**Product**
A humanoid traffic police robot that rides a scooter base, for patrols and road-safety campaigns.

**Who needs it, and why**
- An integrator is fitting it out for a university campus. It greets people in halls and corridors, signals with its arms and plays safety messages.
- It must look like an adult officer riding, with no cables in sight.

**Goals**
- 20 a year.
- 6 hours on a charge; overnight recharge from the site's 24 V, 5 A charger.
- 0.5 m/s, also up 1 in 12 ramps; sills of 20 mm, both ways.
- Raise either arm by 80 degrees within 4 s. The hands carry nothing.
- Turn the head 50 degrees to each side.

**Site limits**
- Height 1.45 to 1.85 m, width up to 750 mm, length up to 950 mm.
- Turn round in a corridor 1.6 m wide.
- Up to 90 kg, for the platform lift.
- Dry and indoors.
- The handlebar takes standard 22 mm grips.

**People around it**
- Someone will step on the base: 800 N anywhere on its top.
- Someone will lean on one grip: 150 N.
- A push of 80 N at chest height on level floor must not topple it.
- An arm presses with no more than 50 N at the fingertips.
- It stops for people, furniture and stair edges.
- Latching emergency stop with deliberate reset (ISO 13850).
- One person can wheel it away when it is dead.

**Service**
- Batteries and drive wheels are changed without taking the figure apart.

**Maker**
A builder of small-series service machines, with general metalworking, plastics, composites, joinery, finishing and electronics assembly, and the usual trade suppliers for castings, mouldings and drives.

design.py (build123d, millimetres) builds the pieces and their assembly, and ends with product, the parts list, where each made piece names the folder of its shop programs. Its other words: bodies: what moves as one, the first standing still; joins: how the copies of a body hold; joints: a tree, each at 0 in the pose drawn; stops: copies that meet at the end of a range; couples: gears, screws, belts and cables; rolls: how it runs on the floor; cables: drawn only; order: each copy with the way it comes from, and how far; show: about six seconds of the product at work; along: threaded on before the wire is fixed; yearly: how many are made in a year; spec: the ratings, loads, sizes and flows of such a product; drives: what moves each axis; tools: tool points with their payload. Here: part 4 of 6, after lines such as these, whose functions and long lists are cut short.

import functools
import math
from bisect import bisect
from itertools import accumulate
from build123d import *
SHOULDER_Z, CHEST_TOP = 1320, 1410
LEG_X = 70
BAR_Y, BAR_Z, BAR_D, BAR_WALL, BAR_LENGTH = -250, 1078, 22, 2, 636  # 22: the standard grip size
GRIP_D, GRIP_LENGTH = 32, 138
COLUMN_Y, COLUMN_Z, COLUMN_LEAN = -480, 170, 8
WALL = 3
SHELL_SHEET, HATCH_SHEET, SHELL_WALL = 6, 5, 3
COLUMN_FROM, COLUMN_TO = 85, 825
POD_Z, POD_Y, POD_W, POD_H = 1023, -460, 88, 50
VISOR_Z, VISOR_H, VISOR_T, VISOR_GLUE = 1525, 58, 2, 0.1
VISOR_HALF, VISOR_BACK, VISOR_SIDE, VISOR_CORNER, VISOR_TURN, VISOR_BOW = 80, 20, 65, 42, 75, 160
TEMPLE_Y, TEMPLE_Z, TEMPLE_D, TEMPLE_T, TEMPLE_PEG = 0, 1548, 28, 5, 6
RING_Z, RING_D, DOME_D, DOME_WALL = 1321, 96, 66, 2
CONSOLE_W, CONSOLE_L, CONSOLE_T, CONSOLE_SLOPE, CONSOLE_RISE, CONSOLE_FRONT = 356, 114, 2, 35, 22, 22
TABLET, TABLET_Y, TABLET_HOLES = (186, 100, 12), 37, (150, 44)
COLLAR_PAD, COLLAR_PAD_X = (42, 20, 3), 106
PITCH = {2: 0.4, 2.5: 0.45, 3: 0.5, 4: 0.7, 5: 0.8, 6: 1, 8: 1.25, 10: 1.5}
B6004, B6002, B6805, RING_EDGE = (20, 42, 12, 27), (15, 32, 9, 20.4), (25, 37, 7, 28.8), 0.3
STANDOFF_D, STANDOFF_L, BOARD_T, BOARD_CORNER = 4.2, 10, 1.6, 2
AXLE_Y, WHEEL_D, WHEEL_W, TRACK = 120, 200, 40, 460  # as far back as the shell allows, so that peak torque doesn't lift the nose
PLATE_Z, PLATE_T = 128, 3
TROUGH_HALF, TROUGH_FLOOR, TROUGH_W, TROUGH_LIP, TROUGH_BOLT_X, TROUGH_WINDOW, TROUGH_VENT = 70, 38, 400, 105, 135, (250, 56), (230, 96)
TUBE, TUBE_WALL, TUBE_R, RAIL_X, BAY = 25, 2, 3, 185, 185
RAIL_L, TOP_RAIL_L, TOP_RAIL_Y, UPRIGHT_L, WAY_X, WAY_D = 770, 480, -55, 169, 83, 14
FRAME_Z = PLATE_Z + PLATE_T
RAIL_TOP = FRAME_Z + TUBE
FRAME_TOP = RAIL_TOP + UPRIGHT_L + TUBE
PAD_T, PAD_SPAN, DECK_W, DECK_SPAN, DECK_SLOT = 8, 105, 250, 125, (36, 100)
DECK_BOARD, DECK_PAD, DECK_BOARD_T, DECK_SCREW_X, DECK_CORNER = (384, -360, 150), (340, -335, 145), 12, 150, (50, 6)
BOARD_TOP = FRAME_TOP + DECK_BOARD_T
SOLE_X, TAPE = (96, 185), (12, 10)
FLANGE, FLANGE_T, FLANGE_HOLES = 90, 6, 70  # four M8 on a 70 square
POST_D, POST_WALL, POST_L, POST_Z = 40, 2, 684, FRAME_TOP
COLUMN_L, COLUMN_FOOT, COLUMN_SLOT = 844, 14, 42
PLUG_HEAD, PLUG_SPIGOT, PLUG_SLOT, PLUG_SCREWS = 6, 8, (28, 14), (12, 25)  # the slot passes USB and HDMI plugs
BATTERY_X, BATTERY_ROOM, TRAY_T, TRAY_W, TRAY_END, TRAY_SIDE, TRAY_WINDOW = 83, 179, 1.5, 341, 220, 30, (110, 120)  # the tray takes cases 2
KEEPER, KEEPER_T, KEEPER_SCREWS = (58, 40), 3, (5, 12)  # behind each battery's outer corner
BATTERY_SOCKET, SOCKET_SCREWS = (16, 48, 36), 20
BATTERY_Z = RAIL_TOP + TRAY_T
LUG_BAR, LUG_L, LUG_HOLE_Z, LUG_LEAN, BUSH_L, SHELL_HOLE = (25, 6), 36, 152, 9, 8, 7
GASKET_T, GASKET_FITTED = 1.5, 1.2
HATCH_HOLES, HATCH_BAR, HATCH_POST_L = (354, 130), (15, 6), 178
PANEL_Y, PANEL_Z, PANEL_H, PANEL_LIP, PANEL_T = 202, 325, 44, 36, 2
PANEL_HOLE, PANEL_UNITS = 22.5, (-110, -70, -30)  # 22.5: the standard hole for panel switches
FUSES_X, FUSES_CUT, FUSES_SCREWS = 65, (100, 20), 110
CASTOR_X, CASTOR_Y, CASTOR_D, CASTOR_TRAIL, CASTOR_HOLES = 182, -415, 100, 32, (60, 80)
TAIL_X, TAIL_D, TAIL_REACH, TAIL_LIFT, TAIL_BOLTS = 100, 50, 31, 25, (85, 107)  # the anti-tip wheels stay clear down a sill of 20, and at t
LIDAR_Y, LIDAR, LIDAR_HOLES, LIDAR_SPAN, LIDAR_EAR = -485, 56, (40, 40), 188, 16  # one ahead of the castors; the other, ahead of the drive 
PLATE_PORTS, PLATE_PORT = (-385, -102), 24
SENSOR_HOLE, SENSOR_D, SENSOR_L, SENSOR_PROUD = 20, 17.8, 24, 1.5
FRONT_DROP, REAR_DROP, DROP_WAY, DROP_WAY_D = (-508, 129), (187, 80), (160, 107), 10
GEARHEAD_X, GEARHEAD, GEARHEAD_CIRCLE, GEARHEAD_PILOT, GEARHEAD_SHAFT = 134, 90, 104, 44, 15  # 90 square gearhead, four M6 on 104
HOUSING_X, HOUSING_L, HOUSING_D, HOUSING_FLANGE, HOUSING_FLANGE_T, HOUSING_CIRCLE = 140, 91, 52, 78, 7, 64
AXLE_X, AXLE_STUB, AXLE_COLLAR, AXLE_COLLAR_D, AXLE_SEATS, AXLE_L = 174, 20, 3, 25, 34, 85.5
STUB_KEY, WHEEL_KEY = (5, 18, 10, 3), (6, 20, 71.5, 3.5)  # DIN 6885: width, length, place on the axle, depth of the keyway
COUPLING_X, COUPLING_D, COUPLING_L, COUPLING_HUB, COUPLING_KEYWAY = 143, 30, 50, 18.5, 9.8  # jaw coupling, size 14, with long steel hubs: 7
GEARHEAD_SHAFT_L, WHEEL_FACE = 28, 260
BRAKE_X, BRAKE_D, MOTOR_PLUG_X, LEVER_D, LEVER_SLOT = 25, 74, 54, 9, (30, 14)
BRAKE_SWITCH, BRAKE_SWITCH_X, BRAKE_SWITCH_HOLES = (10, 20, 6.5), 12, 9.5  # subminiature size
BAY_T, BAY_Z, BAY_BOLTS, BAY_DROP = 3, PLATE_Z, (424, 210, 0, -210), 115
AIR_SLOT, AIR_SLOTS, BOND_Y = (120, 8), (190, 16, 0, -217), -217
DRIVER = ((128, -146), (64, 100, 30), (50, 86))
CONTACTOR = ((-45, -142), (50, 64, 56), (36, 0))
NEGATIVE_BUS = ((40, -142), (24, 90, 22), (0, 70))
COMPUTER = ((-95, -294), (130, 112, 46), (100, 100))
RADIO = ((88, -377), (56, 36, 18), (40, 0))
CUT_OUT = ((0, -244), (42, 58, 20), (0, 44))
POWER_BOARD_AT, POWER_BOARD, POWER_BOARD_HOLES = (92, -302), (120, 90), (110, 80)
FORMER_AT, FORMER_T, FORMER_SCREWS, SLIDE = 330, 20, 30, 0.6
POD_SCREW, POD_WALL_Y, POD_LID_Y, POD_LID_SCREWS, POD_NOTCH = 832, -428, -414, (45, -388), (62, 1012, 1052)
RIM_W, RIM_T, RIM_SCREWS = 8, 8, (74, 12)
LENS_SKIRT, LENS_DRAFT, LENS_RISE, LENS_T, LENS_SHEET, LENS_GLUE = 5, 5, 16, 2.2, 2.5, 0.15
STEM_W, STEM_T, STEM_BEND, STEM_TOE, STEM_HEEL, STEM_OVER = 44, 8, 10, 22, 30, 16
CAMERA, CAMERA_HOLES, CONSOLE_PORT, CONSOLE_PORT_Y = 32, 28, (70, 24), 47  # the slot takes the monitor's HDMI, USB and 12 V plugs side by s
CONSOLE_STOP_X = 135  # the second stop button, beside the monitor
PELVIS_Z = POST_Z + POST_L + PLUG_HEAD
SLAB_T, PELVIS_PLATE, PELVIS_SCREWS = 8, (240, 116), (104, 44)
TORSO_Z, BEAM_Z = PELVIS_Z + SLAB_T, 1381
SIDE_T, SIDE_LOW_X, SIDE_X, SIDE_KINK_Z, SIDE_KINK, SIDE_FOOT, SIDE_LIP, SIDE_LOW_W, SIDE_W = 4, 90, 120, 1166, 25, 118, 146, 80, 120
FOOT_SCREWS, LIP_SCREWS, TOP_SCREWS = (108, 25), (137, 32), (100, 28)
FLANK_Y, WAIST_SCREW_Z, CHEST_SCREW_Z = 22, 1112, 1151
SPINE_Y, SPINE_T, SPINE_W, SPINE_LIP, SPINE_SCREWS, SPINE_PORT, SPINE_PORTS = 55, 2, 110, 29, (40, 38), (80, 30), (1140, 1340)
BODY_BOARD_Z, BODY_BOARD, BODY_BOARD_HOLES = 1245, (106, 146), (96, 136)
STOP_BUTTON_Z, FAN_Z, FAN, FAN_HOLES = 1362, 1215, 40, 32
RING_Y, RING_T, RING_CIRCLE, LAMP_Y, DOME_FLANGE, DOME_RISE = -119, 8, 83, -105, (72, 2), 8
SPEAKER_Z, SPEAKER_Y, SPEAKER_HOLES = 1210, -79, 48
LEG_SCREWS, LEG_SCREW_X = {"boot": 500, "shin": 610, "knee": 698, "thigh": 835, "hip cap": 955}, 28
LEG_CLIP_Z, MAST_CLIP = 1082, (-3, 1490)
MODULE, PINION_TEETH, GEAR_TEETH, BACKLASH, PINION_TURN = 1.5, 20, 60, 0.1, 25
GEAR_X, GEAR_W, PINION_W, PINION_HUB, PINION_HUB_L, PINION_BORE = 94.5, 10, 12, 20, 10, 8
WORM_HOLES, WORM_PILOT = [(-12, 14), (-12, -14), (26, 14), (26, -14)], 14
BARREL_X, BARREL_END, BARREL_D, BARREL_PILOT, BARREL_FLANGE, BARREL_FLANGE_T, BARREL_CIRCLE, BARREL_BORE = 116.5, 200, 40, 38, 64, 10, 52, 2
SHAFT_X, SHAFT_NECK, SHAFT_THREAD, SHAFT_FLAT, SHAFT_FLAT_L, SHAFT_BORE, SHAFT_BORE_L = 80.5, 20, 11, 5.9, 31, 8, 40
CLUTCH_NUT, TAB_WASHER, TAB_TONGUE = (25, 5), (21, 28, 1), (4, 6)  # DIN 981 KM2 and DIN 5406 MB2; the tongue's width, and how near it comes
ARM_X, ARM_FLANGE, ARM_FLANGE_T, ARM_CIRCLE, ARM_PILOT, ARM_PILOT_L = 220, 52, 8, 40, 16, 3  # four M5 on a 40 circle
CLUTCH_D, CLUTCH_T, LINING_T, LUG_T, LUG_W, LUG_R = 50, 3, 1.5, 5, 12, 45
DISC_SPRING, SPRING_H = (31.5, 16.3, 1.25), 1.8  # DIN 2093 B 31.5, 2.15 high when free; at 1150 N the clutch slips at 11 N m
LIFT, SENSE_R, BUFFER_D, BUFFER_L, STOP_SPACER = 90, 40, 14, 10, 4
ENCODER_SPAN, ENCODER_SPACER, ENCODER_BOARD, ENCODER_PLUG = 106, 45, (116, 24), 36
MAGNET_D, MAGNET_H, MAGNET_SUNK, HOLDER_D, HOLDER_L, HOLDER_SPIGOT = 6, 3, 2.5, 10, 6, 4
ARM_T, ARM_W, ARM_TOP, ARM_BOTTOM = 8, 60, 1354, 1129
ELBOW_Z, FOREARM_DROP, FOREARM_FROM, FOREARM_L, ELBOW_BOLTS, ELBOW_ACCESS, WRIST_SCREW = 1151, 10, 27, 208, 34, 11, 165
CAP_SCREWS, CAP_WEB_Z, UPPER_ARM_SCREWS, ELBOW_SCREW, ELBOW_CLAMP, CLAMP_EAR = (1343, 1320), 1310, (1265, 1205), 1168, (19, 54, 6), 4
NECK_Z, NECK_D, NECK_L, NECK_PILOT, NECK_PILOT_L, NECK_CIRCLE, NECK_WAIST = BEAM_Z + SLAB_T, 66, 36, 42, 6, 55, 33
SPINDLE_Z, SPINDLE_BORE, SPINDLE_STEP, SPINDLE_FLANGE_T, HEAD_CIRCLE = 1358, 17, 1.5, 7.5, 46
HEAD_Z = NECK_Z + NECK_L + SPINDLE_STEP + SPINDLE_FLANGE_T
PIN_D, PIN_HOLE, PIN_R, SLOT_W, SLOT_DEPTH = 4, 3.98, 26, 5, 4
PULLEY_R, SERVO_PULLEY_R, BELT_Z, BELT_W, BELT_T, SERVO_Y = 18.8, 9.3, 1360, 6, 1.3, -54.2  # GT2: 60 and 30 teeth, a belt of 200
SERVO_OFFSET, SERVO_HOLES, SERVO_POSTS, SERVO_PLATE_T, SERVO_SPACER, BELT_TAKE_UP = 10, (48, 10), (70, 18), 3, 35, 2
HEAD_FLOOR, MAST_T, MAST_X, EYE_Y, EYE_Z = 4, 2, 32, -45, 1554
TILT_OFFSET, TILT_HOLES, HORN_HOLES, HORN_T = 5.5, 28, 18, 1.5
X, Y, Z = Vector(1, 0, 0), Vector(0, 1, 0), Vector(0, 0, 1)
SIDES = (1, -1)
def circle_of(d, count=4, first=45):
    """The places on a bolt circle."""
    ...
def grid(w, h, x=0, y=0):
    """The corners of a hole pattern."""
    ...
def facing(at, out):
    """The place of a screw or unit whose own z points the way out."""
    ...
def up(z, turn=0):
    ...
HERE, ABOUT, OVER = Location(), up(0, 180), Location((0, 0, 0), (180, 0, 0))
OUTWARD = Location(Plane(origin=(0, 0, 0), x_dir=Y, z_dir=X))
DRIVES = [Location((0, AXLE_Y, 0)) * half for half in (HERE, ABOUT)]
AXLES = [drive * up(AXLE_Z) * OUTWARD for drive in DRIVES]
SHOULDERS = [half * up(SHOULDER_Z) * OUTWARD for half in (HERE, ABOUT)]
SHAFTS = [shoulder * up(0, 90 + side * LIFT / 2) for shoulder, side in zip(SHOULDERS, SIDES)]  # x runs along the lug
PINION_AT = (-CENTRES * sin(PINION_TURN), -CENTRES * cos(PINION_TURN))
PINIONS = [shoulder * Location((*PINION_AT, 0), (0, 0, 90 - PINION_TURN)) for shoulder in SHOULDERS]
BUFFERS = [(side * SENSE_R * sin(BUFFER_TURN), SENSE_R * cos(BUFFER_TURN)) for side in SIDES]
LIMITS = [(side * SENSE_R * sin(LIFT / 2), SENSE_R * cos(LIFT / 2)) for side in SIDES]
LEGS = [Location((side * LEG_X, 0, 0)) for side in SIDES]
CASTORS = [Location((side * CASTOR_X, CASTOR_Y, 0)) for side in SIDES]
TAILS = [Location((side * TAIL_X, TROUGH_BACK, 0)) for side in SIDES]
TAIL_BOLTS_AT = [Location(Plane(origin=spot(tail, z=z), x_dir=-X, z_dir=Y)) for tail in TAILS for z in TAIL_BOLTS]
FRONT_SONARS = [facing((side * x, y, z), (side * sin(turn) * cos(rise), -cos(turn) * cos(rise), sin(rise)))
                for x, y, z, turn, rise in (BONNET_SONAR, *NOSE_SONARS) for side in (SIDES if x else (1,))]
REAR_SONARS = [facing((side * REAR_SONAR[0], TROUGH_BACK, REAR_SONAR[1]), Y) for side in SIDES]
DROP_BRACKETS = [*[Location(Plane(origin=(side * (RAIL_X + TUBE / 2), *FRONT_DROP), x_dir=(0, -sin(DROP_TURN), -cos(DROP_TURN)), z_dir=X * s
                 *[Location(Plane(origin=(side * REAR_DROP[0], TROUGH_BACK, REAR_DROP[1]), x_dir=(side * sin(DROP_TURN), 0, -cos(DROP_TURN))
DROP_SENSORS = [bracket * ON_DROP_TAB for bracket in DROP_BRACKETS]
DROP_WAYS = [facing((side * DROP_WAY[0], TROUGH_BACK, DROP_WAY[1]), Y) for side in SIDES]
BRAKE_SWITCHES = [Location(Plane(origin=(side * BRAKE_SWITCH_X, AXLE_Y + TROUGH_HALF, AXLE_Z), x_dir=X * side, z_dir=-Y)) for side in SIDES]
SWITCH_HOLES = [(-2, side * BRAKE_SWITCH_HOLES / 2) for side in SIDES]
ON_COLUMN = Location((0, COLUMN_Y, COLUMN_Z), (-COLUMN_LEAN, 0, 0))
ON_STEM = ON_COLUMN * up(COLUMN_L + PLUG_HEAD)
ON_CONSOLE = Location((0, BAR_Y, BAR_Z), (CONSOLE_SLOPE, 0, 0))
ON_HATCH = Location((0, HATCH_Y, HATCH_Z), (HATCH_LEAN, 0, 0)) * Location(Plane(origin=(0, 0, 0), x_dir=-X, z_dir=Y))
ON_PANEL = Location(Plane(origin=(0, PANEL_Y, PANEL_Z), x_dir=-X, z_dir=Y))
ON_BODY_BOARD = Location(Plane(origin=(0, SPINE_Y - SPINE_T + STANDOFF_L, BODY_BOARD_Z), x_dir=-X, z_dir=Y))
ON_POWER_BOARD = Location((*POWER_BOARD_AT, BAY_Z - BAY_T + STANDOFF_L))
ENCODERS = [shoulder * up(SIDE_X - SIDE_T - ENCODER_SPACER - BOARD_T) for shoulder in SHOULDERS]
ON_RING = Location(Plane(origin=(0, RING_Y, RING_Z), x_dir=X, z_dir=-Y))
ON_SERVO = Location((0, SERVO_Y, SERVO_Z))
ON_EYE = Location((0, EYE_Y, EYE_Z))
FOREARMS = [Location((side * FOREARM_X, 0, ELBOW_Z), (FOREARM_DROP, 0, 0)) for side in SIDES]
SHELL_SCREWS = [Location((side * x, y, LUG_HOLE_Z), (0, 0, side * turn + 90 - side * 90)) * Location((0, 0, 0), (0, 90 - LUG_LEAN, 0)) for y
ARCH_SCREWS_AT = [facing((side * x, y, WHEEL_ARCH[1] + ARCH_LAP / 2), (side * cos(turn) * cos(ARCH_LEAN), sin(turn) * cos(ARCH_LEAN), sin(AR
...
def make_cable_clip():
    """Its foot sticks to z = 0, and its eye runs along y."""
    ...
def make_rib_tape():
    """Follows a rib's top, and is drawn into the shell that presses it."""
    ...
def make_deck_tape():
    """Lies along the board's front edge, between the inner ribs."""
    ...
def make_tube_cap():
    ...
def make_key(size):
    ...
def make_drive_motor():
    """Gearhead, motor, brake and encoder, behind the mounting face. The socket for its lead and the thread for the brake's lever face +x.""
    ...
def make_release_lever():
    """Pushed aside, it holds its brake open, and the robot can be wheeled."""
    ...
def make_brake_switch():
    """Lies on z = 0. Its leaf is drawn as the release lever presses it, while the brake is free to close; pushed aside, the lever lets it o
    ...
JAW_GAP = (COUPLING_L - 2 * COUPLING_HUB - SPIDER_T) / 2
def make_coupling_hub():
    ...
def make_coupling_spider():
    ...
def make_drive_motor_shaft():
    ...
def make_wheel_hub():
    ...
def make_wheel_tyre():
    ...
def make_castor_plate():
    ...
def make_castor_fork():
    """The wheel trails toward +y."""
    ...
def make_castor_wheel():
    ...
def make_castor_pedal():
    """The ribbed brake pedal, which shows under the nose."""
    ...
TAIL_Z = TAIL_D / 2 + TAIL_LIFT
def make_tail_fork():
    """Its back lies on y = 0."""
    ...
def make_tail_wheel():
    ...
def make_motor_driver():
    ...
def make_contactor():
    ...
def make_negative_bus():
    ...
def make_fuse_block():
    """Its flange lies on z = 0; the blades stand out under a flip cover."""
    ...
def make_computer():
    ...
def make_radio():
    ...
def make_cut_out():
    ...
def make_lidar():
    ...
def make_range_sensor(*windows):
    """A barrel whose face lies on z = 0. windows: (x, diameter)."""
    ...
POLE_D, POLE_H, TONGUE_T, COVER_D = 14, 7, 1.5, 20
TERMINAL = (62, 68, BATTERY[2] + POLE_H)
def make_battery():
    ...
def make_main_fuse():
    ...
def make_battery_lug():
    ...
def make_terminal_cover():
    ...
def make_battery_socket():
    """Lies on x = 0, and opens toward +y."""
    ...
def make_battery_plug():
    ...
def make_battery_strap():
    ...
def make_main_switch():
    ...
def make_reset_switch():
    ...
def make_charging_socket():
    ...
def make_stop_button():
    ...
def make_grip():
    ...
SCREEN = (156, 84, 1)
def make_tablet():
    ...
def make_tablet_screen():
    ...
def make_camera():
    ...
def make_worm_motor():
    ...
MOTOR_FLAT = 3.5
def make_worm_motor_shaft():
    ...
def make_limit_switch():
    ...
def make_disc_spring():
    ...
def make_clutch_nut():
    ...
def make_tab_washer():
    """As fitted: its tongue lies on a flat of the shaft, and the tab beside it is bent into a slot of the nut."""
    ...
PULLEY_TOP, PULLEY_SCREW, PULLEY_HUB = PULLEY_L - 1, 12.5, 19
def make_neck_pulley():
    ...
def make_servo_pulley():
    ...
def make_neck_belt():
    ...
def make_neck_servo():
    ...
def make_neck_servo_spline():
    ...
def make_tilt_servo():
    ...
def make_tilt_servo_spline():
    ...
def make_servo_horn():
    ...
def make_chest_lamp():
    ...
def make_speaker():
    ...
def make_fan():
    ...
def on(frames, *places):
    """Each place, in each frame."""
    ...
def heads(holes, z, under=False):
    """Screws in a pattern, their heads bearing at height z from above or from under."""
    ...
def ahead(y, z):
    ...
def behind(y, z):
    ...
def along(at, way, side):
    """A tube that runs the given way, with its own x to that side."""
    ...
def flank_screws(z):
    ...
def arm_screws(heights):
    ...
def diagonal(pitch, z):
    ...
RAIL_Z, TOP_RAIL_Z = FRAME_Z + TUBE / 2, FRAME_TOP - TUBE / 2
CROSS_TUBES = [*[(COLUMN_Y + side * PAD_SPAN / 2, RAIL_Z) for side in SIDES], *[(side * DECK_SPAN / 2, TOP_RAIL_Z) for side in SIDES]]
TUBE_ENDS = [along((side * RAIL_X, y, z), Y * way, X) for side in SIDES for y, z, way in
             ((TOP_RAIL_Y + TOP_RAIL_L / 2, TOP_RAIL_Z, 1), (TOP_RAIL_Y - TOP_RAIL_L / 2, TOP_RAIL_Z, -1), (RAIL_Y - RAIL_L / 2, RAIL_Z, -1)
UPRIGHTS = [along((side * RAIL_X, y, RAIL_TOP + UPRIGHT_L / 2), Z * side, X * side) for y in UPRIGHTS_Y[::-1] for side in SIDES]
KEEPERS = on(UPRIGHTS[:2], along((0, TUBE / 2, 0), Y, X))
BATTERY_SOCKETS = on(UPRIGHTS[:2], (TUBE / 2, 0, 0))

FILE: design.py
FLANGES = [*on(LEGS, up(FRAME_TOP + PAD_T)), Location((0, COLUMN_Y, COLUMN_Z - FLANGE_T))]
POST_TOPS = [*on(LEGS, up(TORSO_Z)), ON_STEM * up(STEM_T)]
DRIVE_MOTORS = [axle * up(GEARHEAD_X, turn) for axle, turn in zip(AXLES, (0, 180))]
AXLE_BEARINGS = on(AXLES, up(AXLE_X + JOURNAL), up(HOUSING_X + HOUSING_L - B6004[2]))
COUPLING_HUBS = on(AXLES, up(COUPLING_X), up(COUPLING_X + COUPLING_L) * OVER)
SOLES = [Location((0, COLUMN_Y, RAIL_TOP)) * half for half in (HERE, ABOUT)]
LIDARS = [Location((0, y, PLATE_Z - BAY_T)) for y in (LIDAR_Y, BAY_WINDOW_Y)]
SENSORS = [*FRONT_SONARS, *REAR_SONARS, *DROP_SENSORS]
SHOULDER_BEARINGS = on(SHOULDERS, up(BARREL_X), up(BARREL_END - B6002[2]))
NECK_BEARINGS = [up(NECK_Z - NECK_PILOT_L), up(NECK_Z + NECK_L - B6805[2])]
PANEL = on([ON_PANEL], *[(x, 0, 0) for x in PANEL_UNITS])
ON_FUSES = ON_PANEL * Location((FUSES_X, 0, 0))
ON_STOP = behind(BACK_Y, STOP_BUTTON_Z)
ON_CONSOLE_STOP = ON_CONSOLE * Location((CONSOLE_STOP_X, TABLET_Y, CONSOLE_RISE))
ON_FAN = ahead(FAN_Y, FAN_Z)
ON_SPEAKER = ahead(SPEAKER_Y, SPEAKER_Z)
ON_LAMP = ahead(LAMP_Y, RING_Z)
CAMERAS = [ahead(EYE_Y + CRADLE_Y, EYE_Z), ahead(POD_CAMERA_Y, POD_Z)]
ON_TABLET = ON_CONSOLE * Location((0, TABLET_Y, CONSOLE_RISE))
WORM_MOTORS = on(SHOULDERS, (*PINION_AT, SIDE_X))
BATTERIES = [Location((side * BATTERY_X, 0, BATTERY_Z)) for side in SIDES]
PLUS_POLES, MINUS_POLES = (on(BATTERIES, Location((side * TERMINAL[0], *TERMINAL[1:]), (0, 0, 90 + side * 90))) for side in SIDES)  # x points along the battery's top
POLES = [pole for pair in zip(PLUS_POLES, MINUS_POLES) for pole in pair]
BOARD_POSTS = [*on([ON_POWER_BOARD], *heads(grid(*POWER_BOARD_HOLES), 0)), *on([ON_BODY_BOARD], *heads(grid(*BODY_BOARD_HOLES), 0))]
ENCODER_POSTS = on(SHOULDERS, *[(side * ENCODER_SPAN / 2, 0, SIDE_X - SIDE_T - ENCODER_SPACER) for side in SIDES])
SERVO_POSTS_AT = on([ON_SERVO], *heads(SERVO_POST_HOLES, 0))
ELBOW_SEATS = [p * along((side * (TUBE_WALL + ELBOW_CLAMP[2] - TUBE / 2), 0, 0), X * side, Z) for p, side in zip(FOREARMS, SIDES)]
ELBOW_CLAMPS = [ELBOW_SEATS[0] * up(-ELBOW_CLAMP[2]), ELBOW_SEATS[1] * OVER]
CLINCH_NUTS = [p for feet, lips, t in ((FOOT_NUTS, LIP_NUTS, SIDE_T), (SPINE_NUTS, SPINE_NUTS, SPINE_T)) for p in (*heads(feet, TORSO_Z + t), *heads(lips, BEAM_Z - t, True))]
WASHER_X = PRESSURE_X - SPRING_H - TAB_WASHER[2]
PINION_X = GEAR_X + (GEAR_W - PINION_W) / 2
INNER_X, BELLY_Z = SIDE_X - SIDE_T, BAY_Z - BAY_T
ON_BOND = facing((RAIL_X - TUBE / 2, BOND_Y, RAIL_Z), -X)
CLIPS = [*[along((side * LEG_X, -DECK_SPAN / 2, FRAME_TOP - TUBE), -Z, X) for side in SIDES], *[along((side * (SIDE_LOW_X - SIDE_T), 0, LEG_CLIP_Z), -X * side, Y) for side in SIDES],
         along((MAST_X - MAST_T, *MAST_CLIP), -X, Y)]

if __name__ == "__main__":
    assembly = Compound(children=[
        HERE * make_support_plate(),  # Support plate-1
        *[p * make_weld_nut() for p in (*heads(WELD_NUTS, FRAME_Z), *on(TAIL_BOLTS_AT, up(-PLATE_T) * OVER))],  # Weld nut
        *[along((side * RAIL_X, RAIL_Y, RAIL_Z), -Y, X) * make_side_rail() for side in SIDES],  # Side rail
        *[p * make_upright() for p in UPRIGHTS],  # Upright
        *[along((side * RAIL_X, TOP_RAIL_Y, TOP_RAIL_Z), -Y, X) * make_top_rail() for side in SIDES],  # Top rail
        *[along((0, y, z), X, Y) * make_cross_tube() for y, z in CROSS_TUBES],  # Cross tube
        *[along((0, y, RAIL_Z), X, Y) * make_bay_tube() for y in BAY_TUBES],  # Bay tube
        up(FRAME_TOP) * make_deck_plate(),  # Deck plate-1
        Location((0, COLUMN_Y, RAIL_TOP)) * make_column_pad(),  # Column pad-1
        up(RAIL_TOP) * make_battery_tray(),  # Battery tray-1
        ON_PANEL * make_service_panel(),  # Service panel-1
        *[p * make_shell_lug() for p in on(SHELL_SCREWS, (LUG_HOLE, 0, -LUG_FACE - LUG_BAR[1] / 2))],  # Shell lug
        *[ON_HATCH * Location((side * HATCH_HOLES[0] / 2, -HATCH_POST_FOOT, -HATCH_BAR[1] / 2)) * make_hatch_post() for side in SIDES],  # Hatch post
        *[p * make_drop_bracket() for p in DROP_BRACKETS],  # Drop sensor bracket
        *[p * make_tube_cap() for p in TUBE_ENDS],  # Tube cap
        *[along((side * WAY_X, y - TUBE / 2, RAIL_Z), -Y, X) * make_cable_bush(WAY_D, TUBE) for side in SIDES for y in BAY_TUBES[:2]],  # Motor cable bush
        *[p * make_cable_clip() for p in CLIPS],  # Cable clip
        ON_BOND * make_washer(8, 4.3, 0.8),  # Bond lug-1
        ON_BOND * up(0.8) * make_tapping_screw(4.2, 9.5),  # Bond screw-1
        up(FRAME_TOP) * make_deck_board(),  # Deck board-1
        *[p * make_tapping_screw(4.2, 19) for p in (*heads(DECK_SCREWS, BOARD_TOP), *heads(SOLE_SCREWS, RIB_Z))],  # Deck screw
        up(BOARD_TOP) * make_deck_pad(),  # Deck pad-1
        *[p * make_rib_sole() for p in SOLES],  # Rib sole
        *[Location((x, 0, 0)) * make_bonnet_rib() for x in RIBS],  # Bonnet rib
        *[Location((x, 0, 0)) * make_rib_tape() for x in RIBS],  # Rib tape
        Location((0, DECK_BOARD[1] + TAPE[0] / 2, BOARD_TOP)) * make_deck_tape(),  # Deck tape-1

        Location((0, AXLE_Y, 0)) * make_drive_trough(),  # Drive trough-1
        *[p * make_button_screw(8, 16) for p in heads(TROUGH_BOLTS, PLATE_Z - PLATE_T, True)],  # Trough bolt
        *[p * make_drive_bracket() for p in DRIVES],  # Drive bracket
        *[p * make_drive_motor() for p in DRIVE_MOTORS],  # Drive motor
        *[p * make_release_lever() for p in on(DRIVE_MOTORS, facing((BRAKE_D / 2, 0, BRAKE_X - GEARHEAD_X), X))],  # Release lever
        *[p * make_brake_switch() for p in BRAKE_SWITCHES],  # Brake switch
        *[p * make_cap_screw(2, 10) for p in on(BRAKE_SWITCHES, *heads(SWITCH_HOLES, BRAKE_SWITCH[2]))],  # Brake switch screw
        *[p * make_drive_motor_shaft() for p in on(AXLES, up(GEARHEAD_X))],  # Drive motor shaft
        *[p * make_cap_screw(6, 16) for p in on(AXLES, *heads(circle_of(GEARHEAD_CIRCLE), HOUSING_X))],  # Gearhead screw
        *[p * make_axle_housing() for p in on(AXLES, up(HOUSING_X))],  # Axle housing
        *[p * make_cap_screw(5, 12) for p in on(AXLES, *heads(circle_of(HOUSING_CIRCLE, 4, 0), HOUSING_X + HOUSING_FLANGE_T))],  # Housing screw
        *[p * make_axle() for p in on(AXLES, up(AXLE_X))],  # Axle
        *[p * make_coupling_hub() for p in COUPLING_HUBS],  # Coupling hub
        *[p * make_coupling_spider() for p in on(AXLES, up(COUPLING_X + COUPLING_HUB + JAW_GAP))],  # Coupling spider
        *[p * make_key(STUB_KEY) for p in on(AXLES, (GEARHEAD_SHAFT / 2 - STUB_KEY[3], 0, AXLE_X + STUB_KEY[2]))],  # Coupling key
        *[p * make_set_screw(5, 6) for p in on(COUPLING_HUBS, facing((-STUB_R - 6, 0, COUPLING_HUB / 2), -X))],  # Coupling screw
        *[p * make_inner_ring(B6004) for p in AXLE_BEARINGS],  # Axle bearing inner
        *[p * make_outer_ring(B6004) for p in AXLE_BEARINGS],  # Axle bearing outer
        *[p * make_axle_spacer() for p in on(AXLES, up(HOUSING_X + INNER_SEAT))],  # Axle spacer
        *[p * make_key(WHEEL_KEY) for p in on(AXLES, (JOURNAL_R - WHEEL_KEY[3], 0, AXLE_X + WHEEL_KEY[2]))],  # Wheel key
        *[p * make_wheel_hub() for p in on(AXLES, up(TRACK / 2))],  # Wheel hub
        *[p * make_wheel_tyre() for p in on(AXLES, up(TRACK / 2))],  # Wheel tyre
        *[p * make_washer(30, 8.4, 3) for p in on(AXLES, up(WHEEL_FACE))],  # Wheel washer
        *[p * make_button_screw(8, 16) for p in on(AXLES, up(WHEEL_FACE + 3))],  # Wheel screw
        *[p * make_button_screw(6, 10) for p in on(DRIVES, *heads(FOOT_HOLES, TROUGH_FLOOR - PLATE_T, True))],  # Bracket screw

        *[p * make_castor_plate() for p in CASTORS],  # Castor plate
        *[p * make_castor_fork() for p in CASTORS],  # Castor fork
        *[p * make_castor_pedal() for p in CASTORS],  # Castor pedal
        *[p * OUTWARD * make_castor_wheel() for p in on(CASTORS, (0, CASTOR_TRAIL, CASTOR_D / 2))],  # Castor wheel
        *[p * make_button_screw(8, 16) for p in heads(CASTOR_BOLTS, PLATE_Z - 3, True)],  # Castor bolt
        *[p * make_tail_fork() for p in TAILS],  # Tail castor fork
        *[p * OUTWARD * make_tail_wheel() for p in on(TAILS, (0, TAIL_REACH, TAIL_Z))],  # Tail castor wheel
        *[p * make_button_screw(8, 16) for p in on(TAIL_BOLTS_AT, up(3))],  # Tail castor bolt

        up(BELLY_Z) * make_electronics_tray(),  # Electronics tray-1
        *[p * make_lidar_plate() for p in LIDARS],  # Lidar plate
        *[p * make_lidar() for p in LIDARS],  # Lidar
        *[p * make_button_screw(4, 8) for p in heads(LIDAR_SCREWS, BELLY_Z, True)],  # Lidar plate screw
        *[p * make_range_sensor((0, 14)) for p in on([*FRONT_SONARS, *REAR_SONARS], up(SENSOR_PROUD))],  # Ultrasonic sensor
        *[p * make_range_sensor((-3.5, 5), (3.5, 5)) for p in on(DROP_SENSORS, up(SENSOR_PROUD))],  # Drop sensor
        *[p * make_cable_bush(SENSOR_HOLE, 6) for p in SENSORS],  # Sensor bush
        *[p * make_cable_bush(DROP_WAY_D, 4) for p in DROP_WAYS],  # Trough bush
        *[p * make_button_screw(3, 8) for p in on(LIDARS, *heads(grid(*LIDAR_HOLES), BAY_T))],  # Sensor screw
        *[Location((0, y, BAY_Z)) * make_cable_bush(PLATE_PORT, 6) for y in PLATE_PORTS],  # Sensor cable bush
        *[Location((*unit[0], BAY_Z)) * make_motor_driver() for unit in BAY_UNITS[:2]],  # Motor driver
        Location((*CONTACTOR[0], BAY_Z)) * make_contactor(),  # Contactor-1
        Location((*NEGATIVE_BUS[0], BAY_Z)) * make_negative_bus(),  # Negative bus-1
        Location((*COMPUTER[0], BAY_Z)) * make_computer(),  # Computer-1
        Location((*RADIO[0], BAY_Z)) * make_radio(),  # Radio receiver-1
        Location((*CUT_OUT[0], BAY_Z)) * make_cut_out(),  # Battery cut-out-1
        *[p * make_button_screw(4, 8) for p in heads(BAY_HOLES, BELLY_Z, True)],  # Unit screw
        ON_POWER_BOARD * make_power_board(),  # Power board-1
        *[p * make_washer(STANDOFF_D, 3, STANDOFF_L) for p in on(BOARD_POSTS, up(-STANDOFF_L))],  # Standoff
        *[p * make_button_screw(3, 6) for p in on(BOARD_POSTS, up(BOARD_T))],  # Board screw
        *[p * make_button_screw(8, 16) for p in heads(grid(*BAY_BOLTS), BELLY_Z, True)],  # Tray bolt
        *[p * make_battery() for p in BATTERIES],  # Battery
        *[p * make_main_fuse() for p in PLUS_POLES],  # Main fuse
        *[p * make_battery_lug() for p in MINUS_POLES],  # Battery lug
        *[p * make_button_screw(5, 10) for p in on(POLES, up(TONGUE_T))],  # Terminal screw
        *[p * make_terminal_cover() for p in POLES],  # Terminal cover
        *[p * make_battery_socket() for p in BATTERY_SOCKETS],  # Battery socket
        *[p * make_tapping_screw(3.5, 25) for p in on(BATTERY_SOCKETS, *[facing((BATTERY_SOCKET[0], 0, side * SOCKET_SCREWS / 2), X) for side in SIDES])],  # Socket screw
        *[p * make_battery_plug() for p in BATTERY_SOCKETS],  # Battery plug
        HERE * make_battery_strap(),  # Battery strap-1
        *[p * make_battery_keeper() for p in KEEPERS],  # Battery keeper
        *[p * make_tapping_screw(4.2, 9.5) for p in on(KEEPERS, *[(KEEPER_SCREWS[0], side * KEEPER_SCREWS[1], KEEPER_T) for side in SIDES])],  # Keeper screw

        HERE * make_base_shell(),  # Base shell-1
        *[p * make_washer(18, 6.4, BUSH_L) for p in on(SHELL_SCREWS, up(-LUG_FACE))],  # Shell bush
        *[p * make_washer(16, 6.4, 2) for p in on(SHELL_SCREWS, up(-0.3))],  # Shell washer
        *[p * make_button_screw(6, 20) for p in on(SHELL_SCREWS, up(1.7))],  # Shell screw
        HERE * make_left_wheel_cover(),  # Left wheel cover-1
        HERE * make_right_wheel_cover(),  # Right wheel cover-1
        *[p * make_tapping_screw(3.5, 13) for p in ARCH_SCREWS_AT],  # Wheel cover screw
        HERE * make_hatch(),  # Hatch-1
        *[p * make_washer(12, 5.3, GASKET_T) for p in on([ON_HATCH], *heads(grid(*HATCH_HOLES), SHELL_WALL))],  # Hatch washer
        *[p * make_button_screw(5, 10) for p in on([ON_HATCH], *heads(grid(*HATCH_HOLES), SHELL_WALL + GASKET_FITTED))],  # Hatch screw
        PANEL[0] * make_main_switch(),  # Main switch-1
        PANEL[1] * make_reset_switch(),  # Reset switch-1
        PANEL[2] * make_charging_socket(),  # Charging socket-1
        *[p * make_nut(22, 26, 4) for p in (*on(PANEL, up(-PANEL_T - 4)), ON_STOP * up(-WALL - 4), ON_CONSOLE_STOP * up(-CONSOLE_T - 4))],  # Panel nut
        ON_FUSES * make_fuse_block(),  # Fuse block-1
        *[p * make_button_screw(3, 8) for p in on([ON_FUSES], *[(side * FUSES_SCREWS / 2, 0, 3) for side in SIDES])],  # Fuse block screw

        *[p * make_post_flange() for p in FLANGES[:2]],  # Post flange
        FLANGES[2] * make_column_flange(),  # Column flange-1
        *[p * make_cap_screw(8, 16) for p in on(FLANGES, *heads(grid(FLANGE_HOLES, FLANGE_HOLES), FLANGE_T))],  # Flange screw
        *[p * make_leg_post() for p in on(LEGS, up(POST_Z))],  # Leg post
        ON_COLUMN * make_column_tube(),  # Column tube-1
        *[p * make_post_plug() for p in (*on(LEGS, up(POST_Z + POST_L)), ON_COLUMN * up(COLUMN_L))],  # Post plug
        *[p * make_cap_screw(5, 16) for p in on(POST_TOPS, *heads(grid(*PLUG_SCREWS), 0))],  # Plug screw
        *[p * make_oval_bush(PLUG_SLOT, 25, 1) for p in POST_TOPS],  # Post top bush
        *[p * OVER * make_cable_bush(POST_D - 2 * POST_WALL, 8) for p in (*on(LEGS, up(POST_Z)), ON_COLUMN * up(-COLUMN_FOOT))],  # Post foot bush

        *[ON_COLUMN * half * make_column_half() for half in (HERE, ABOUT)],  # Column half
        ON_COLUMN * make_lower_former(),  # Lower former-1
        ON_COLUMN * make_upper_former(),  # Upper former-1
        HERE * make_pod(),  # Pod-1
        HERE * make_pod_lid(),  # Pod lid-1
        ahead(POD_Y, POD_Z) * make_pod_rim(),  # Pod rim-1
        ahead(POD_Y - LENS_GLUE, POD_Z) * make_pod_lens(),  # Pod lens-1
        *[facing((side * RIM_SCREWS[0], POD_WALL_Y + WALL, POD_Z + RIM_SCREWS[1]), Y) * make_tapping_screw(2.9, 9.5) for side in SIDES],  # Rim screw
        ON_COLUMN * facing((0, -24, POD_SCREW), -Y) * make_button_screw(4, 6),  # Pod screw-1
        *[ON_COLUMN * Location((side * FORMER_SCREWS, 0, COLUMN_TO + POD_FLOOR)) * make_tapping_screw(3.5, 13) for side in SIDES],  # Former screw
        *[Location((side * POD_LID_SCREWS[0], POD_LID_SCREWS[1], POD_SPLIT + 4)) * make_tapping_screw(3.5, 13) for side in SIDES],  # Lid screw
        ON_STEM * make_stem(),  # Stem-1
        along((-BAR_LENGTH / 2, BAR_Y, BAR_Z), X, Y) * make_handlebar(),  # Handlebar-1
        ON_CONSOLE * make_console(),  # Console-1
        ON_CONSOLE * Location((0, CONSOLE_PORT_Y, CONSOLE_RISE - CONSOLE_T)) * OVER * make_oval_bush(CONSOLE_PORT, CONSOLE_T, 2),  # Console bush-1
        *[facing((side * (BAR_LENGTH / 2 + 4 - GRIP_LENGTH), BAR_Y, BAR_Z), X * side) * make_grip() for side in SIDES],  # Grip
        ON_TABLET * make_tablet(),  # Tablet-1
        ON_TABLET * up(TABLET[2] - SCREEN[2]) * make_tablet_screen(),  # Tablet screen-1
        *[p * make_button_screw(4, 6) for p in on([ON_TABLET], *heads(grid(*TABLET_HOLES, 0, 4), -CONSOLE_T, True))],  # Tablet screw

        *[p * make_boot_front() for p in LEGS],  # Boot front
        *[p * make_boot_rear() for p in LEGS],  # Boot rear
        LEGS[0] * make_left_shin_front(),  # Left shin front-1
        LEGS[0] * make_left_shin_rear(),  # Left shin rear-1
        LEGS[1] * make_right_shin_front(),  # Right shin front-1
        LEGS[1] * make_right_shin_rear(),  # Right shin rear-1
        LEGS[0] * make_left_knee_front(),  # Left knee front-1
        LEGS[0] * make_left_knee_rear(),  # Left knee rear-1
        LEGS[1] * make_right_knee_front(),  # Right knee front-1
        LEGS[1] * make_right_knee_rear(),  # Right knee rear-1
        LEGS[0] * make_left_thigh_front(),  # Left thigh front-1
        LEGS[0] * make_left_thigh_rear(),  # Left thigh rear-1
        LEGS[1] * make_right_thigh_front(),  # Right thigh front-1
        LEGS[1] * make_right_thigh_rear(),  # Right thigh rear-1
        LEGS[0] * make_left_hip_cap_front(),  # Left hip cap front-1
        LEGS[0] * make_left_hip_cap_rear(),  # Left hip cap rear-1
        LEGS[1] * make_right_hip_cap_front(),  # Right hip cap front-1
        LEGS[1] * make_right_hip_cap_rear(),  # Right hip cap rear-1
        *[p * make_button_screw(4, 6) for p in on(LEGS, *[behind(POST_D / 2 + 4, z) for z in LEG_SCREWS.values()])],  # Post screw
        *[p * make_tapping_screw(3.5, 13) for p in on(LEGS, *[facing((side * LEG_SCREW_X, 4, z), Y) for z in LEG_SCREWS.values() for side in SIDES])],  # Leg cover screw
        *[half * make_pelvis_half() for half in (HERE, ABOUT)],  # Pelvis half
        up(PELVIS_Z) * make_pelvis_plate(),  # Pelvis plate-1
        *[p * make_tapping_screw(4.2, 19) for p in heads(grid(*PELVIS_SCREWS), TORSO_Z)],  # Pelvis screw

        *[half * make_torso_side() for half in (HERE, ABOUT)],  # Torso side
        up(BEAM_Z) * make_shoulder_beam(),  # Shoulder beam-1
        *[p * make_cap_screw(5, 16) for p in heads(FOOT_NUTS, PELVIS_Z, True)],  # Foot screw
        *[p * make_cap_screw(5, 16) for p in heads(LIP_NUTS, NECK_Z)],  # Beam screw

        HERE * make_chest_tray(),  # Chest tray-1
        *[p * make_cap_screw(5, 16) for p in (*heads(SPINE_NUTS, NECK_Z), *heads(SPINE_NUTS, PELVIS_Z, True))],  # Chest tray screw
        *[p * make_clinch_nut() for p in CLINCH_NUTS],  # Clinch nut
        *[ahead(SPINE_Y - SPINE_T, z) * make_oval_bush(SPINE_PORT, 2 * SPINE_T, 2) for z in SPINE_PORTS],  # Port grommet
        ON_BODY_BOARD * make_body_board(),  # Body board-1
        *[half * make_waist_half() for half in (HERE, ABOUT)],  # Waist half
        HERE * make_chest_shell(),  # Chest shell-1
        HERE * make_back_cover(),  # Back cover-1
        *[p * make_cap_screw(4, 8) for p in (*flank_screws(WAIST_SCREW_Z), *flank_screws(CHEST_SCREW_Z))],  # Flank screw
        *[p * make_cap_screw(5, 30) for p in heads(grid(2 * TOP_SCREWS[0], 2 * TOP_SCREWS[1]), CHEST_TOP + COLLAR_PAD[2])],  # Top screw
        ON_RING * make_chest_ring(),  # Chest ring-1
        ON_RING * make_chest_dome(),  # Chest dome-1
        ON_LAMP * make_chest_lamp(),  # Chest lamp-1
        *[p * make_button_screw(3, 20) for p in on([ON_LAMP], *heads(circle_of(RING_CIRCLE, 3, 90), -2, True))],  # Ring screw
        ON_SPEAKER * make_speaker(),  # Speaker-1
        *[p * make_tapping_screw(2.9, 9.5) for p in on([ON_SPEAKER], *heads([(side * SPEAKER_HOLES / 2, 0) for side in SIDES], -2, True))],  # Speaker screw
        ON_FAN * make_fan(),  # Fan-1
        *[p * make_tapping_screw(2.9, 16) for p in on([ON_FAN], *diagonal(FAN_HOLES, 10))],  # Fan screw
        *[p * make_stop_button() for p in (ON_STOP, ON_CONSOLE_STOP)],  # Stop button

        *[p * make_shoulder_housing() for p in on(SHOULDERS, up(BARREL_X))],  # Shoulder housing
        *[p * make_button_screw(5, 12) for p in on(SHOULDERS, *heads(circle_of(BARREL_CIRCLE, 4, 0), INNER_X, True))],  # Shoulder screw
        *[p * make_inner_ring(B6002) for p in SHOULDER_BEARINGS],  # Shoulder bearing inner
        *[p * make_outer_ring(B6002) for p in SHOULDER_BEARINGS],  # Shoulder bearing outer
        *[p * make_shoulder_shaft() for p in on(SHAFTS, up(SHAFT_X))],  # Shoulder shaft
        *[p * make_long_spacer() for p in on(SHAFTS, up(BARREL_X + B6002[2]))],  # Long spacer
        *[p * make_short_spacer() for p in on(SHAFTS, up(LUG_X + LUG_T))],  # Short spacer
        *[p * make_lug_plate() for p in on(SHAFTS, up(LUG_X))],  # Lug plate
        *[p * make_washer(CLUTCH_D, 15.4, LINING_T) for p in on(SHAFTS, up(GEAR_X + GEAR_W), up(GEAR_X - LINING_T))],  # Friction disc
        *[p * make_shoulder_gear() for p in on(SHOULDERS, up(GEAR_X, 270 - PINION_TURN + 180 / GEAR_TEETH))],  # Shoulder gear
        *[p * make_pressure_plate() for p in on(SHAFTS, up(PRESSURE_X))],  # Pressure plate
        *[p * make_disc_spring() for p in on(SHAFTS, up(PRESSURE_X - SPRING_H))],  # Disc spring
        *[p * make_tab_washer() for p in on(SHAFTS, up(WASHER_X))],  # Tab washer
        *[p * make_clutch_nut() for p in on(SHAFTS, up(WASHER_X - CLUTCH_NUT[1]))],  # Clutch nut
        *[p * make_magnet_holder() for p in on(SHAFTS, up(SHAFT_X))],  # Magnet holder
        *[p * make_pin(MAGNET_D, MAGNET_H, 0.15) for p in on(SHAFTS, up(SHAFT_X - HOLDER_L + MAGNET_SUNK - MAGNET_H))],  # Encoder magnet
        *[p * make_worm_motor() for p in WORM_MOTORS],  # Shoulder motor
        *[p * make_worm_motor_shaft() for p in on(PINIONS, up(SIDE_X))],  # Shoulder motor shaft
        *[p * make_button_screw(4, 10) for p in on(WORM_MOTORS, *heads(WORM_HOLES, -SIDE_T, True))],  # Motor screw
        *[p * make_shoulder_pinion() for p in on(PINIONS, up(PINION_X))],  # Shoulder pinion
        *[p * make_set_screw(5, 6) for p in on(PINIONS, facing((-MOTOR_FLAT - 6, 0, PINION_X + PINION_W + PINION_HUB_L / 2), -X))],  # Pinion screw
        *[p * make_washer(10, 6.2, STOP_SPACER) for p in on(SHOULDERS, *heads(BUFFERS, INNER_X, True))],  # Stop spacer
        *[p * make_cap_screw(6, 20) for p in on(SHOULDERS, *heads(BUFFERS, INNER_X - STOP_SPACER, True))],  # Stop screw
        *[p * make_nut(6, 10, 5.2, 1.8) for p in on(SHOULDERS, *heads(BUFFERS, SIDE_X))],  # Stop nut
        *[p * make_washer(BUFFER_D, 9.7, BUFFER_L) for p in on(SHOULDERS, *heads(BUFFERS, INNER_X, True))],  # Rubber stop
        *[p * make_limit_switch() for p in on(SHOULDERS, *heads(LIMITS, LUG_X + LUG_T + 1))],  # Limit switch
        *[p * make_nut(5, 8, 2.5) for p in on(SHOULDERS, *heads(LIMITS, SIDE_X))],  # Limit switch nut
        *[p * make_encoder_board() for p in ENCODERS],  # Encoder board
        *[p * make_nut(3, 5.5, ENCODER_SPACER) for p in ENCODER_POSTS],  # Encoder spacer
        *[p * make_nut(3, 5.5, SERVO_SPACER) for p in SERVO_POSTS_AT],  # Servo spacer
        *[p * make_button_screw(3, 12) for p in (*on(ENCODER_POSTS, up(ENCODER_SPACER + SIDE_T), up(-BOARD_T) * OVER), *on(SERVO_POSTS_AT, up(-SERVO_PLATE_T) * OVER))],  # Spacer screw

        *[Location((side * (ARM_X + ARM_T / 2), 0, 0)) * make_arm_plate() for side in SIDES],  # Arm plate
        *[p * make_cap_screw(5, 16) for p in on(SHAFTS, *heads(circle_of(ARM_CIRCLE, 4, 0), ARM_X + ARM_T))],  # Arm screw
        *[p * along((0, 0, 0), -Y, X * side) * make_forearm_tube() for p, side in zip(FOREARMS, SIDES)],  # Forearm tube
        *[p * make_elbow_clamp() for p in ELBOW_CLAMPS],  # Elbow clamp
        *[p * make_cap_screw(5, 16) for p in on(ELBOW_SEATS, *[(0, side * ELBOW_BOLTS / 2, 0) for side in SIDES])],  # Elbow bolt
        HERE * make_left_shoulder_cap(),  # Left shoulder cap-1
        HERE * make_right_shoulder_cap(),  # Right shoulder cap-1
        HERE * make_left_upper_arm(),  # Left upper arm-1
        HERE * make_right_upper_arm(),  # Right upper arm-1
        HERE * make_left_elbow(),  # Left elbow-1
        HERE * make_right_elbow(),  # Right elbow-1
        HERE * make_left_forearm(),  # Left forearm-1
        HERE * make_right_forearm(),  # Right forearm-1
        HERE * make_left_hand(),  # Left hand-1
        HERE * make_right_hand(),  # Right hand-1
        *[p * make_cap_screw(4, 12) for p in arm_screws(CAP_SCREWS)],  # Cap screw
        *[p * make_cap_screw(4, 12) for p in arm_screws((*UPPER_ARM_SCREWS, ELBOW_SCREW))],  # Arm cover screw
        *[p * OVER * make_tapping_screw(3.5, 19) for p in on(FOREARMS, (0, -WRIST_SCREW, -TUBE / 2 - 3))],  # Wrist screw

        up(NECK_Z) * make_neck_housing(),  # Neck housing-1
        *[p * make_cap_screw(4, 16) for p in heads(circle_of(NECK_CIRCLE), BEAM_Z, True)],  # Neck screw
        *[p * make_inner_ring(B6805) for p in NECK_BEARINGS],  # Neck bearing inner
        *[p * make_outer_ring(B6805) for p in NECK_BEARINGS],  # Neck bearing outer
        up(SPINDLE_Z) * make_neck_shaft(),  # Neck shaft-1
        Location((0, -PIN_R, HEAD_Z - 12)) * make_pin(PIN_D, 12, 0.4),  # Stop pin-1
        up(BELT_Z + PULLEY_TOP) * make_neck_spacer(),  # Neck spacer-1
        up(BELT_Z) * make_neck_pulley(),  # Neck pulley-1
        *[facing(way * (SPINDLE_R + 6) + Z * (BELT_Z + PULLEY_SCREW), way) * make_set_screw(4, 6) for way in (X, -Y)],  # Pulley screw
        up(BELT_Z) * make_neck_belt(),  # Neck belt-1
        ON_SERVO * make_servo_plate(),  # Servo plate-1
        ON_SERVO * make_neck_servo(),  # Neck servo-1
        ON_SERVO * make_neck_servo_spline(),  # Neck servo spline-1
        Location((0, SERVO_Y, BELT_Z)) * make_servo_pulley(),  # Servo pulley-1
        Location((0, SERVO_Y, BELT_Z + BELT_W + 1.5)) * make_button_screw(3, 12),  # Servo pulley screw-1
        *[p * make_button_screw(3, 6) for p in on([ON_SERVO], *heads(grid(*SERVO_HOLES, SERVO_OFFSET), 2.5))],  # Servo screw
        *[p * make_button_screw(3, 20) for p in on(SERVO_POSTS_AT, up(SERVO_SPACER + SLAB_T))],  # Hanger screw

        HERE * make_face_shell(),  # Face-1
        HERE * make_crown(),  # Crown-1
        up(VISOR_Z) * make_visor(),  # Visor-1
        *[facing((side * (VISOR_HALF + VISOR_GLUE + VISOR_T), TEMPLE_Y, TEMPLE_Z), X * side) * make_temple_boss() for side in SIDES],  # Temple boss
        *[p * make_tapping_screw(2.9, 9.5) for p in CROWN_PLACES],  # Crown screw
        HERE * make_camera_mast(),  # Camera mast-1
        *[p * make_button_screw(4, 12) for p in heads(circle_of(HEAD_CIRCLE), HEAD_Z + HEAD_FLOOR + MAST_T)],  # Head screw
        up(HEAD_Z + HEAD_FLOOR + MAST_T) * make_cable_bush(SPINDLE_BORE, 6),  # Neck bush-1
        ON_EYE * make_tilt_servo(),  # Tilt servo-1
        ON_EYE * make_tilt_servo_spline(),  # Tilt servo spline-1
        *[ON_EYE * facing((MAST_X + 2, TILT_OFFSET + side * TILT_HOLES / 2, 0), X) * make_cap_screw(2, 5) for side in SIDES],  # Tilt servo screw
        ON_EYE * make_camera_cradle(),  # Camera cradle-1
        ON_EYE * make_servo_horn(),  # Servo horn-1
        ON_EYE * facing((HORN_X, 0, 0), -X) * make_cap_screw(2, 5),  # Horn screw-1
        *[ON_EYE * facing((SPLINE_X, 0, side * HORN_HOLES / 2), X) * make_tapping_screw(2.2, 6.5) for side in SIDES],  # Cradle screw
        *[p * make_camera() for p in CAMERAS],  # Camera
        *[p * make_tapping_screw(2.2, 6.5) for p in on(CAMERAS, *diagonal(CAMERA_HOLES, BOARD_T))],  # Camera screw
    ])


# ================================================================ product
SILVER, PALE, YELLOW, BLACK, SMOKE = "#b9bbc2 paint", "#d5d7dc paint", "#e6d414 paint", "#0d0d10 paint", "#14161f plastic"
STEEL, SHEET_ALLOY, ALLOY, FRAME_GREY = "mild steel S235", "aluminium 5052-H32", "aluminium 6061-T6", "dark grey paint"


def made(material, finish, *names, **more):
    return {name: {"folder": name.lower().replace(" ", "_"), "material": material, "finish": finish, **more} for name in names}


def leg_halves(*names):
    return [f"{hand} {name} {half}" for name in names for hand in ("Left", "Right") for half in ("front", "rear")]


def standard(size, *names, **more):
    return {name: {"bought": size, **more} for name in names}


def unit(sold_as, material, finish, grams, **more):
    return {"bought": sold_as, "material": material, "finish": finish, "grams": grams, **more}


def thread(d, start, end, male=False, pitch=None):
    return {"male": male, "d": d, "pitch": pitch or PITCH[d], "from": list(start), "to": list(end)}


def taps(d, holes, z0, z1):
    return [thread(d, (x, y, z0), (x, y, z1)) for x, y in sorted(set(holes))]


def copies(name, *numbers):
    """Copies by number: one, or from the first to the last."""
    return [f"{name}-{k}" for k in range(numbers[0], numbers[-1] + 1)]


def of(k, *names, each=1):
    """The copies that belong to the left (0) or right (1) unit, which has so many of each."""
    return [copy for name in names for copy in copies(name, k * each + 1, k * each + each)]


def numbers(vector):
    return [round(v, 4) for v in Vector(vector)]


DRIVE_MOTOR = "brushless gear motor 24 V 60 W 3000 rpm, 50:1 gearhead, with Hall sensors, encoder, plug socket and spring-applied brake with hand release"
WORM_MOTOR = "worm gear motor 24 V 12 W, 330:1, 2.8 N m, self-locking"
WHEEL = "polyurethane drive wheel 200 x 40, bore 20 H7 with keyway"
CASTOR, TAIL_CASTOR = "swivel castor 100 with brake pedal", "rigid anti-tip castor 50 for side mounting"
NECK_SERVO, TILT_SERVO = "bus servo 24 V, 1 N m rated, 2.9 N m stall, with absolute magnetic encoder", "micro servo 5 V with metal gears, 0.5 N m stall"
MONITOR = "7 inch touch monitor 12 V 5 W"
PANEL_THREAD = [thread(22, (0, 0, 0), (0, 0, -16), True, 1.5)]

PIECES = {
    **made(STEEL, FRAME_GREY, "Support plate", "Side rail", "Upright", "Top rail", "Cross tube", "Bay tube", "Drive trough", "Deck plate", "Column pad", "Battery tray", "Shell lug", "Hatch post",
           "Service panel", "Post flange", "Column flange", "Leg post", "Column tube", "Post plug", "Drop sensor bracket"),
    **made(STEEL, BLACK, "Stem", "Handlebar", "Console"),
    **made(STEEL, "zinc steel", "Drive bracket", "Elbow clamp"),
    **made("steel C45", "blackened steel", "Axle", "Shoulder shaft", "Shoulder gear", "Shoulder pinion", "Lug plate", "Pressure plate"),
    **made("free-cutting steel 11SMnPb30", "zinc steel", "Axle spacer", "Long spacer", "Short spacer"),
    **made(ALLOY, "aluminium", "Axle housing", "Shoulder housing", "Magnet holder", "Neck housing", "Neck shaft", "Neck spacer", "Pelvis plate", "Shoulder beam", "Arm plate", "Servo plate", "Chest ring"),
    **made("aluminium 6063-T6", "aluminium", "Forearm tube"),
    **made(SHEET_ALLOY, "aluminium", "Electronics tray", "Torso side", "Chest tray", "Camera mast", "Battery keeper", "Lidar plate"),
    **made("plywood", "beech", "Deck board", "Bonnet rib", "Rib sole"),
    **made("foam", "#2a2a2c rubber", "Deck pad"),
    **made("ABS", BLACK, "Base shell", "Hatch", "Column half"),
    **made("PA12", BLACK, "Pod", "Pod lid", "Left wheel cover", "Right wheel cover", "Temple boss"),
    **made("PA12", "#5d6068 paint", "Pod rim"),
    **made("PA12", "white plastic", "Lower former", "Upper former", "Camera cradle"),
    **made("PA12", YELLOW, "Boot front", "Boot rear", *leg_halves("knee", "hip cap"), "Waist half", "Left shoulder cap", "Right shoulder cap"),
    **made("PA12", SILVER, *leg_halves("shin", "thigh"), "Pelvis half", "Chest shell", "Back cover", "Face"),
    **made("PA12", PALE, "Left upper arm", "Right upper arm", "Left elbow", "Right elbow", "Left forearm", "Right forearm", "Left hand", "Right hand", "Crown"),
    **made("acrylic", SMOKE, "Visor", "Chest dome"),
    **made("acrylic", "#14161f clear plastic", "Pod lens"),
    **made("FR4", "green plastic", "Power board", "Body board", "Encoder board"),

    "Drive motor": unit(DRIVE_MOTOR, "aluminium", "#2b3f8f paint", 3000,
                        threads=[*taps(6, circle_of(GEARHEAD_CIRCLE), 0, -12), thread(6, *[(BRAKE_D / 2 - depth, 0, BRAKE_X - GEARHEAD_X) for depth in (0, 12)])]),
    "Release lever": unit("latching hand release lever M6 x 80 for a motor brake", "steel", "#c81414 paint", 45, threads=[thread(6, (0, 0, 0), (0, 0, -10), True)]),
    "Brake switch": unit("sealed subminiature microswitch with leaf and leads, normally open, 30 V 3 A", "PBT", "black plastic", 4),
    "Coupling hub": unit("long steel hub 30 x 18.5 for a jaw coupling size 14, bore 15 with keyway", "steel", "blackened steel", 86,
                         threads=[thread(5, (-COUPLING_D / 2, 0, COUPLING_HUB / 2), (-GEARHEAD_SHAFT / 2, 0, COUPLING_HUB / 2))]),
    "Coupling spider": unit("spider 98 Shore A for a jaw coupling size 14, 12.5 N m rated, 25 N m peak", "polyurethane", "#c81414 rubber", 4),
    "Drive motor shaft": unit(DRIVE_MOTOR, "steel", "steel", 80),
    "Wheel hub": unit(WHEEL, "aluminium", "aluminium", 650),
    "Wheel tyre": unit(WHEEL, "polyurethane", "#3a3a3c rubber", 400),
    "Castor plate": unit(CASTOR, "steel", "zinc steel", 260),
    "Castor fork": unit(CASTOR, "steel", "zinc steel", 240),
    "Castor pedal": unit(CASTOR, "steel", "#d8dade paint", 80),
    "Castor wheel": unit(CASTOR, "polyurethane", "#55565a plastic", 220),
    "Tail castor fork": unit(TAIL_CASTOR, "steel", "zinc steel", 150),
    "Tail castor wheel": unit(TAIL_CASTOR, "polyurethane", "#55565a plastic", 50),
    "Lidar": unit("2D lidar 5 V 2 W, USB", "ABS", "black plastic", 110, threads=taps(3, grid(*LIDAR_HOLES), 0, -7)),
    "Ultrasonic sensor": unit("flush ultrasonic range sensor 18, 5 V, serial bus", "ABS", "#0d0d10 plastic", 15),
    "Drop sensor": unit("infrared range sensor 18, 5 V, serial bus", "ABS", "black plastic", 12),
    "Motor driver": unit("brushless motor driver 24 V 10 A with brake output, isolated enable input, RS-485", "aluminium", "black paint", 220, threads=taps(4, grid(*DRIVER[2]), 0, 6)),
    "Contactor": unit("DC contactor, three poles of 20 A and an auxiliary contact, coil 24 V 4 W", "PA6", "#d9d6c8 plastic", 240, threads=taps(4, grid(*CONTACTOR[2]), 0, 6)),
    "Fuse block": unit("panel blade fuse block 32 V with cover: fuses 10 A, 10 A, 5 A, 3 A, and 5 A with a 6 A blade diode for the charger", "PA6", "#8c1c1c plastic", 110),
    "Negative bus": unit("covered bus bar 32 V 50 A, six ways", "PA6", "black plastic", 60, threads=taps(4, grid(*NEGATIVE_BUS[2]), 0, 6)),
    "Computer": unit("fanless computer 12 V 15 W with Wi-Fi, USB, RS-485, TTL serial, digital inputs and outputs, and a watchdog output", "aluminium", "#44474d paint", 750, threads=taps(4, grid(*COMPUTER[2]), 0, 6)),
    "Radio receiver": unit("radio receiver 2.4 GHz 5 V with fail-safe output", "ABS", "black plastic", 40, threads=taps(4, grid(*RADIO[2]), 0, 6)),
    "Battery cut-out": unit("low-voltage cut-out for 24 V lead batteries, 10 A, opens at 22 V", "ABS", "#2f5fa8 plastic", 60, threads=taps(4, grid(*CUT_OUT[2]), 0, 6)),
    "Battery": unit("sealed lead battery 12 V 24 Ah", "ABS", "#8e9298 plastic", 8000, threads=taps(5, grid(2 * TERMINAL[0], 0, 0, TERMINAL[1]), TERMINAL[2], TERMINAL[2] - 10)),
    "Battery strap": unit("webbing strap 25 with cam buckle", "fabric", "#1d4fa0 plastic", 70),
    "Main fuse": unit("insulated battery terminal fuse 32 V 20 A, for M5", "PA6", "#8c1c1c plastic", 20),
    "Battery lug": unit("insulated ring terminal M5, 4 mm2", "brass", "brass", 3),
    "Terminal cover": unit("battery terminal boot 14", "rubber", "black rubber", 3),
    "Battery socket": unit("touch-safe keyed battery socket, two poles, 32 V 50 A", "PC", "#8c1c1c plastic", 30),
    "Battery plug": unit("touch-safe keyed battery plug, two poles, 32 V 50 A", "PC", "#8c1c1c plastic", 30),
    "Main switch": unit("latching push main switch 22, 24 V 20 A", "PA6", "#b01818 plastic", 45, threads=PANEL_THREAD),
    "Reset switch": unit("key switch 22 with spring return, 24 V 1 A", "zinc", "chrome", 40, threads=PANEL_THREAD),
    "Charging socket": unit("charging socket 24 V 5 A, three poles with drive inhibit", "zinc", "chrome", 40, threads=PANEL_THREAD),
    "Stop button": unit("emergency stop button 22, latching mushroom, two contacts, 24 V 3 A", "PA6", "#c81414 plastic", 45, threads=PANEL_THREAD),
    "Panel nut": unit("panel nut M22 x 1.5", "brass", "chrome", 7, threads=[thread(22, (0, 0, 0), (0, 0, 4), pitch=1.5)]),
    "Grip": unit("handlebar grip 22 x 138", "rubber", "black rubber", 65),
    "Tablet": unit(MONITOR, "ABS", "#4a4d54 plastic", 300, threads=taps(4, grid(*TABLET_HOLES, 0, 4), 0, 6)),
    "Tablet screen": unit(MONITOR, "glass", "#8f9db4 paint", 35),
    "Camera": unit("USB camera module 720p with microphone, 5 V 1 W", "FR4", "black plastic", 12),
    "Chest lamp": unit("LED flashing lamp module 12 V 3 W", "aluminium", "white plastic", 55),
    "Speaker": unit("speaker 40 mm 4 ohm 3 W", "steel", "black paint", 45),
    "Fan": unit("fan 40 x 10, 12 V 1 W", "PBT", "black plastic", 16),
    "Shoulder motor": unit(WORM_MOTOR, "zinc", "zinc steel", 350, threads=taps(4, WORM_HOLES, 0, 8)),
    "Shoulder motor shaft": unit(WORM_MOTOR, "steel", "steel", 15),
    "Friction disc": unit("friction disc 50 x 15.4 x 1.5", "phenolic laminate", "#6b4a2b plastic", 4),
    "Disc spring": unit("disc spring DIN 2093 B 31.5 x 16.3 x 1.25", "spring steel", "blackened steel", 5.5),
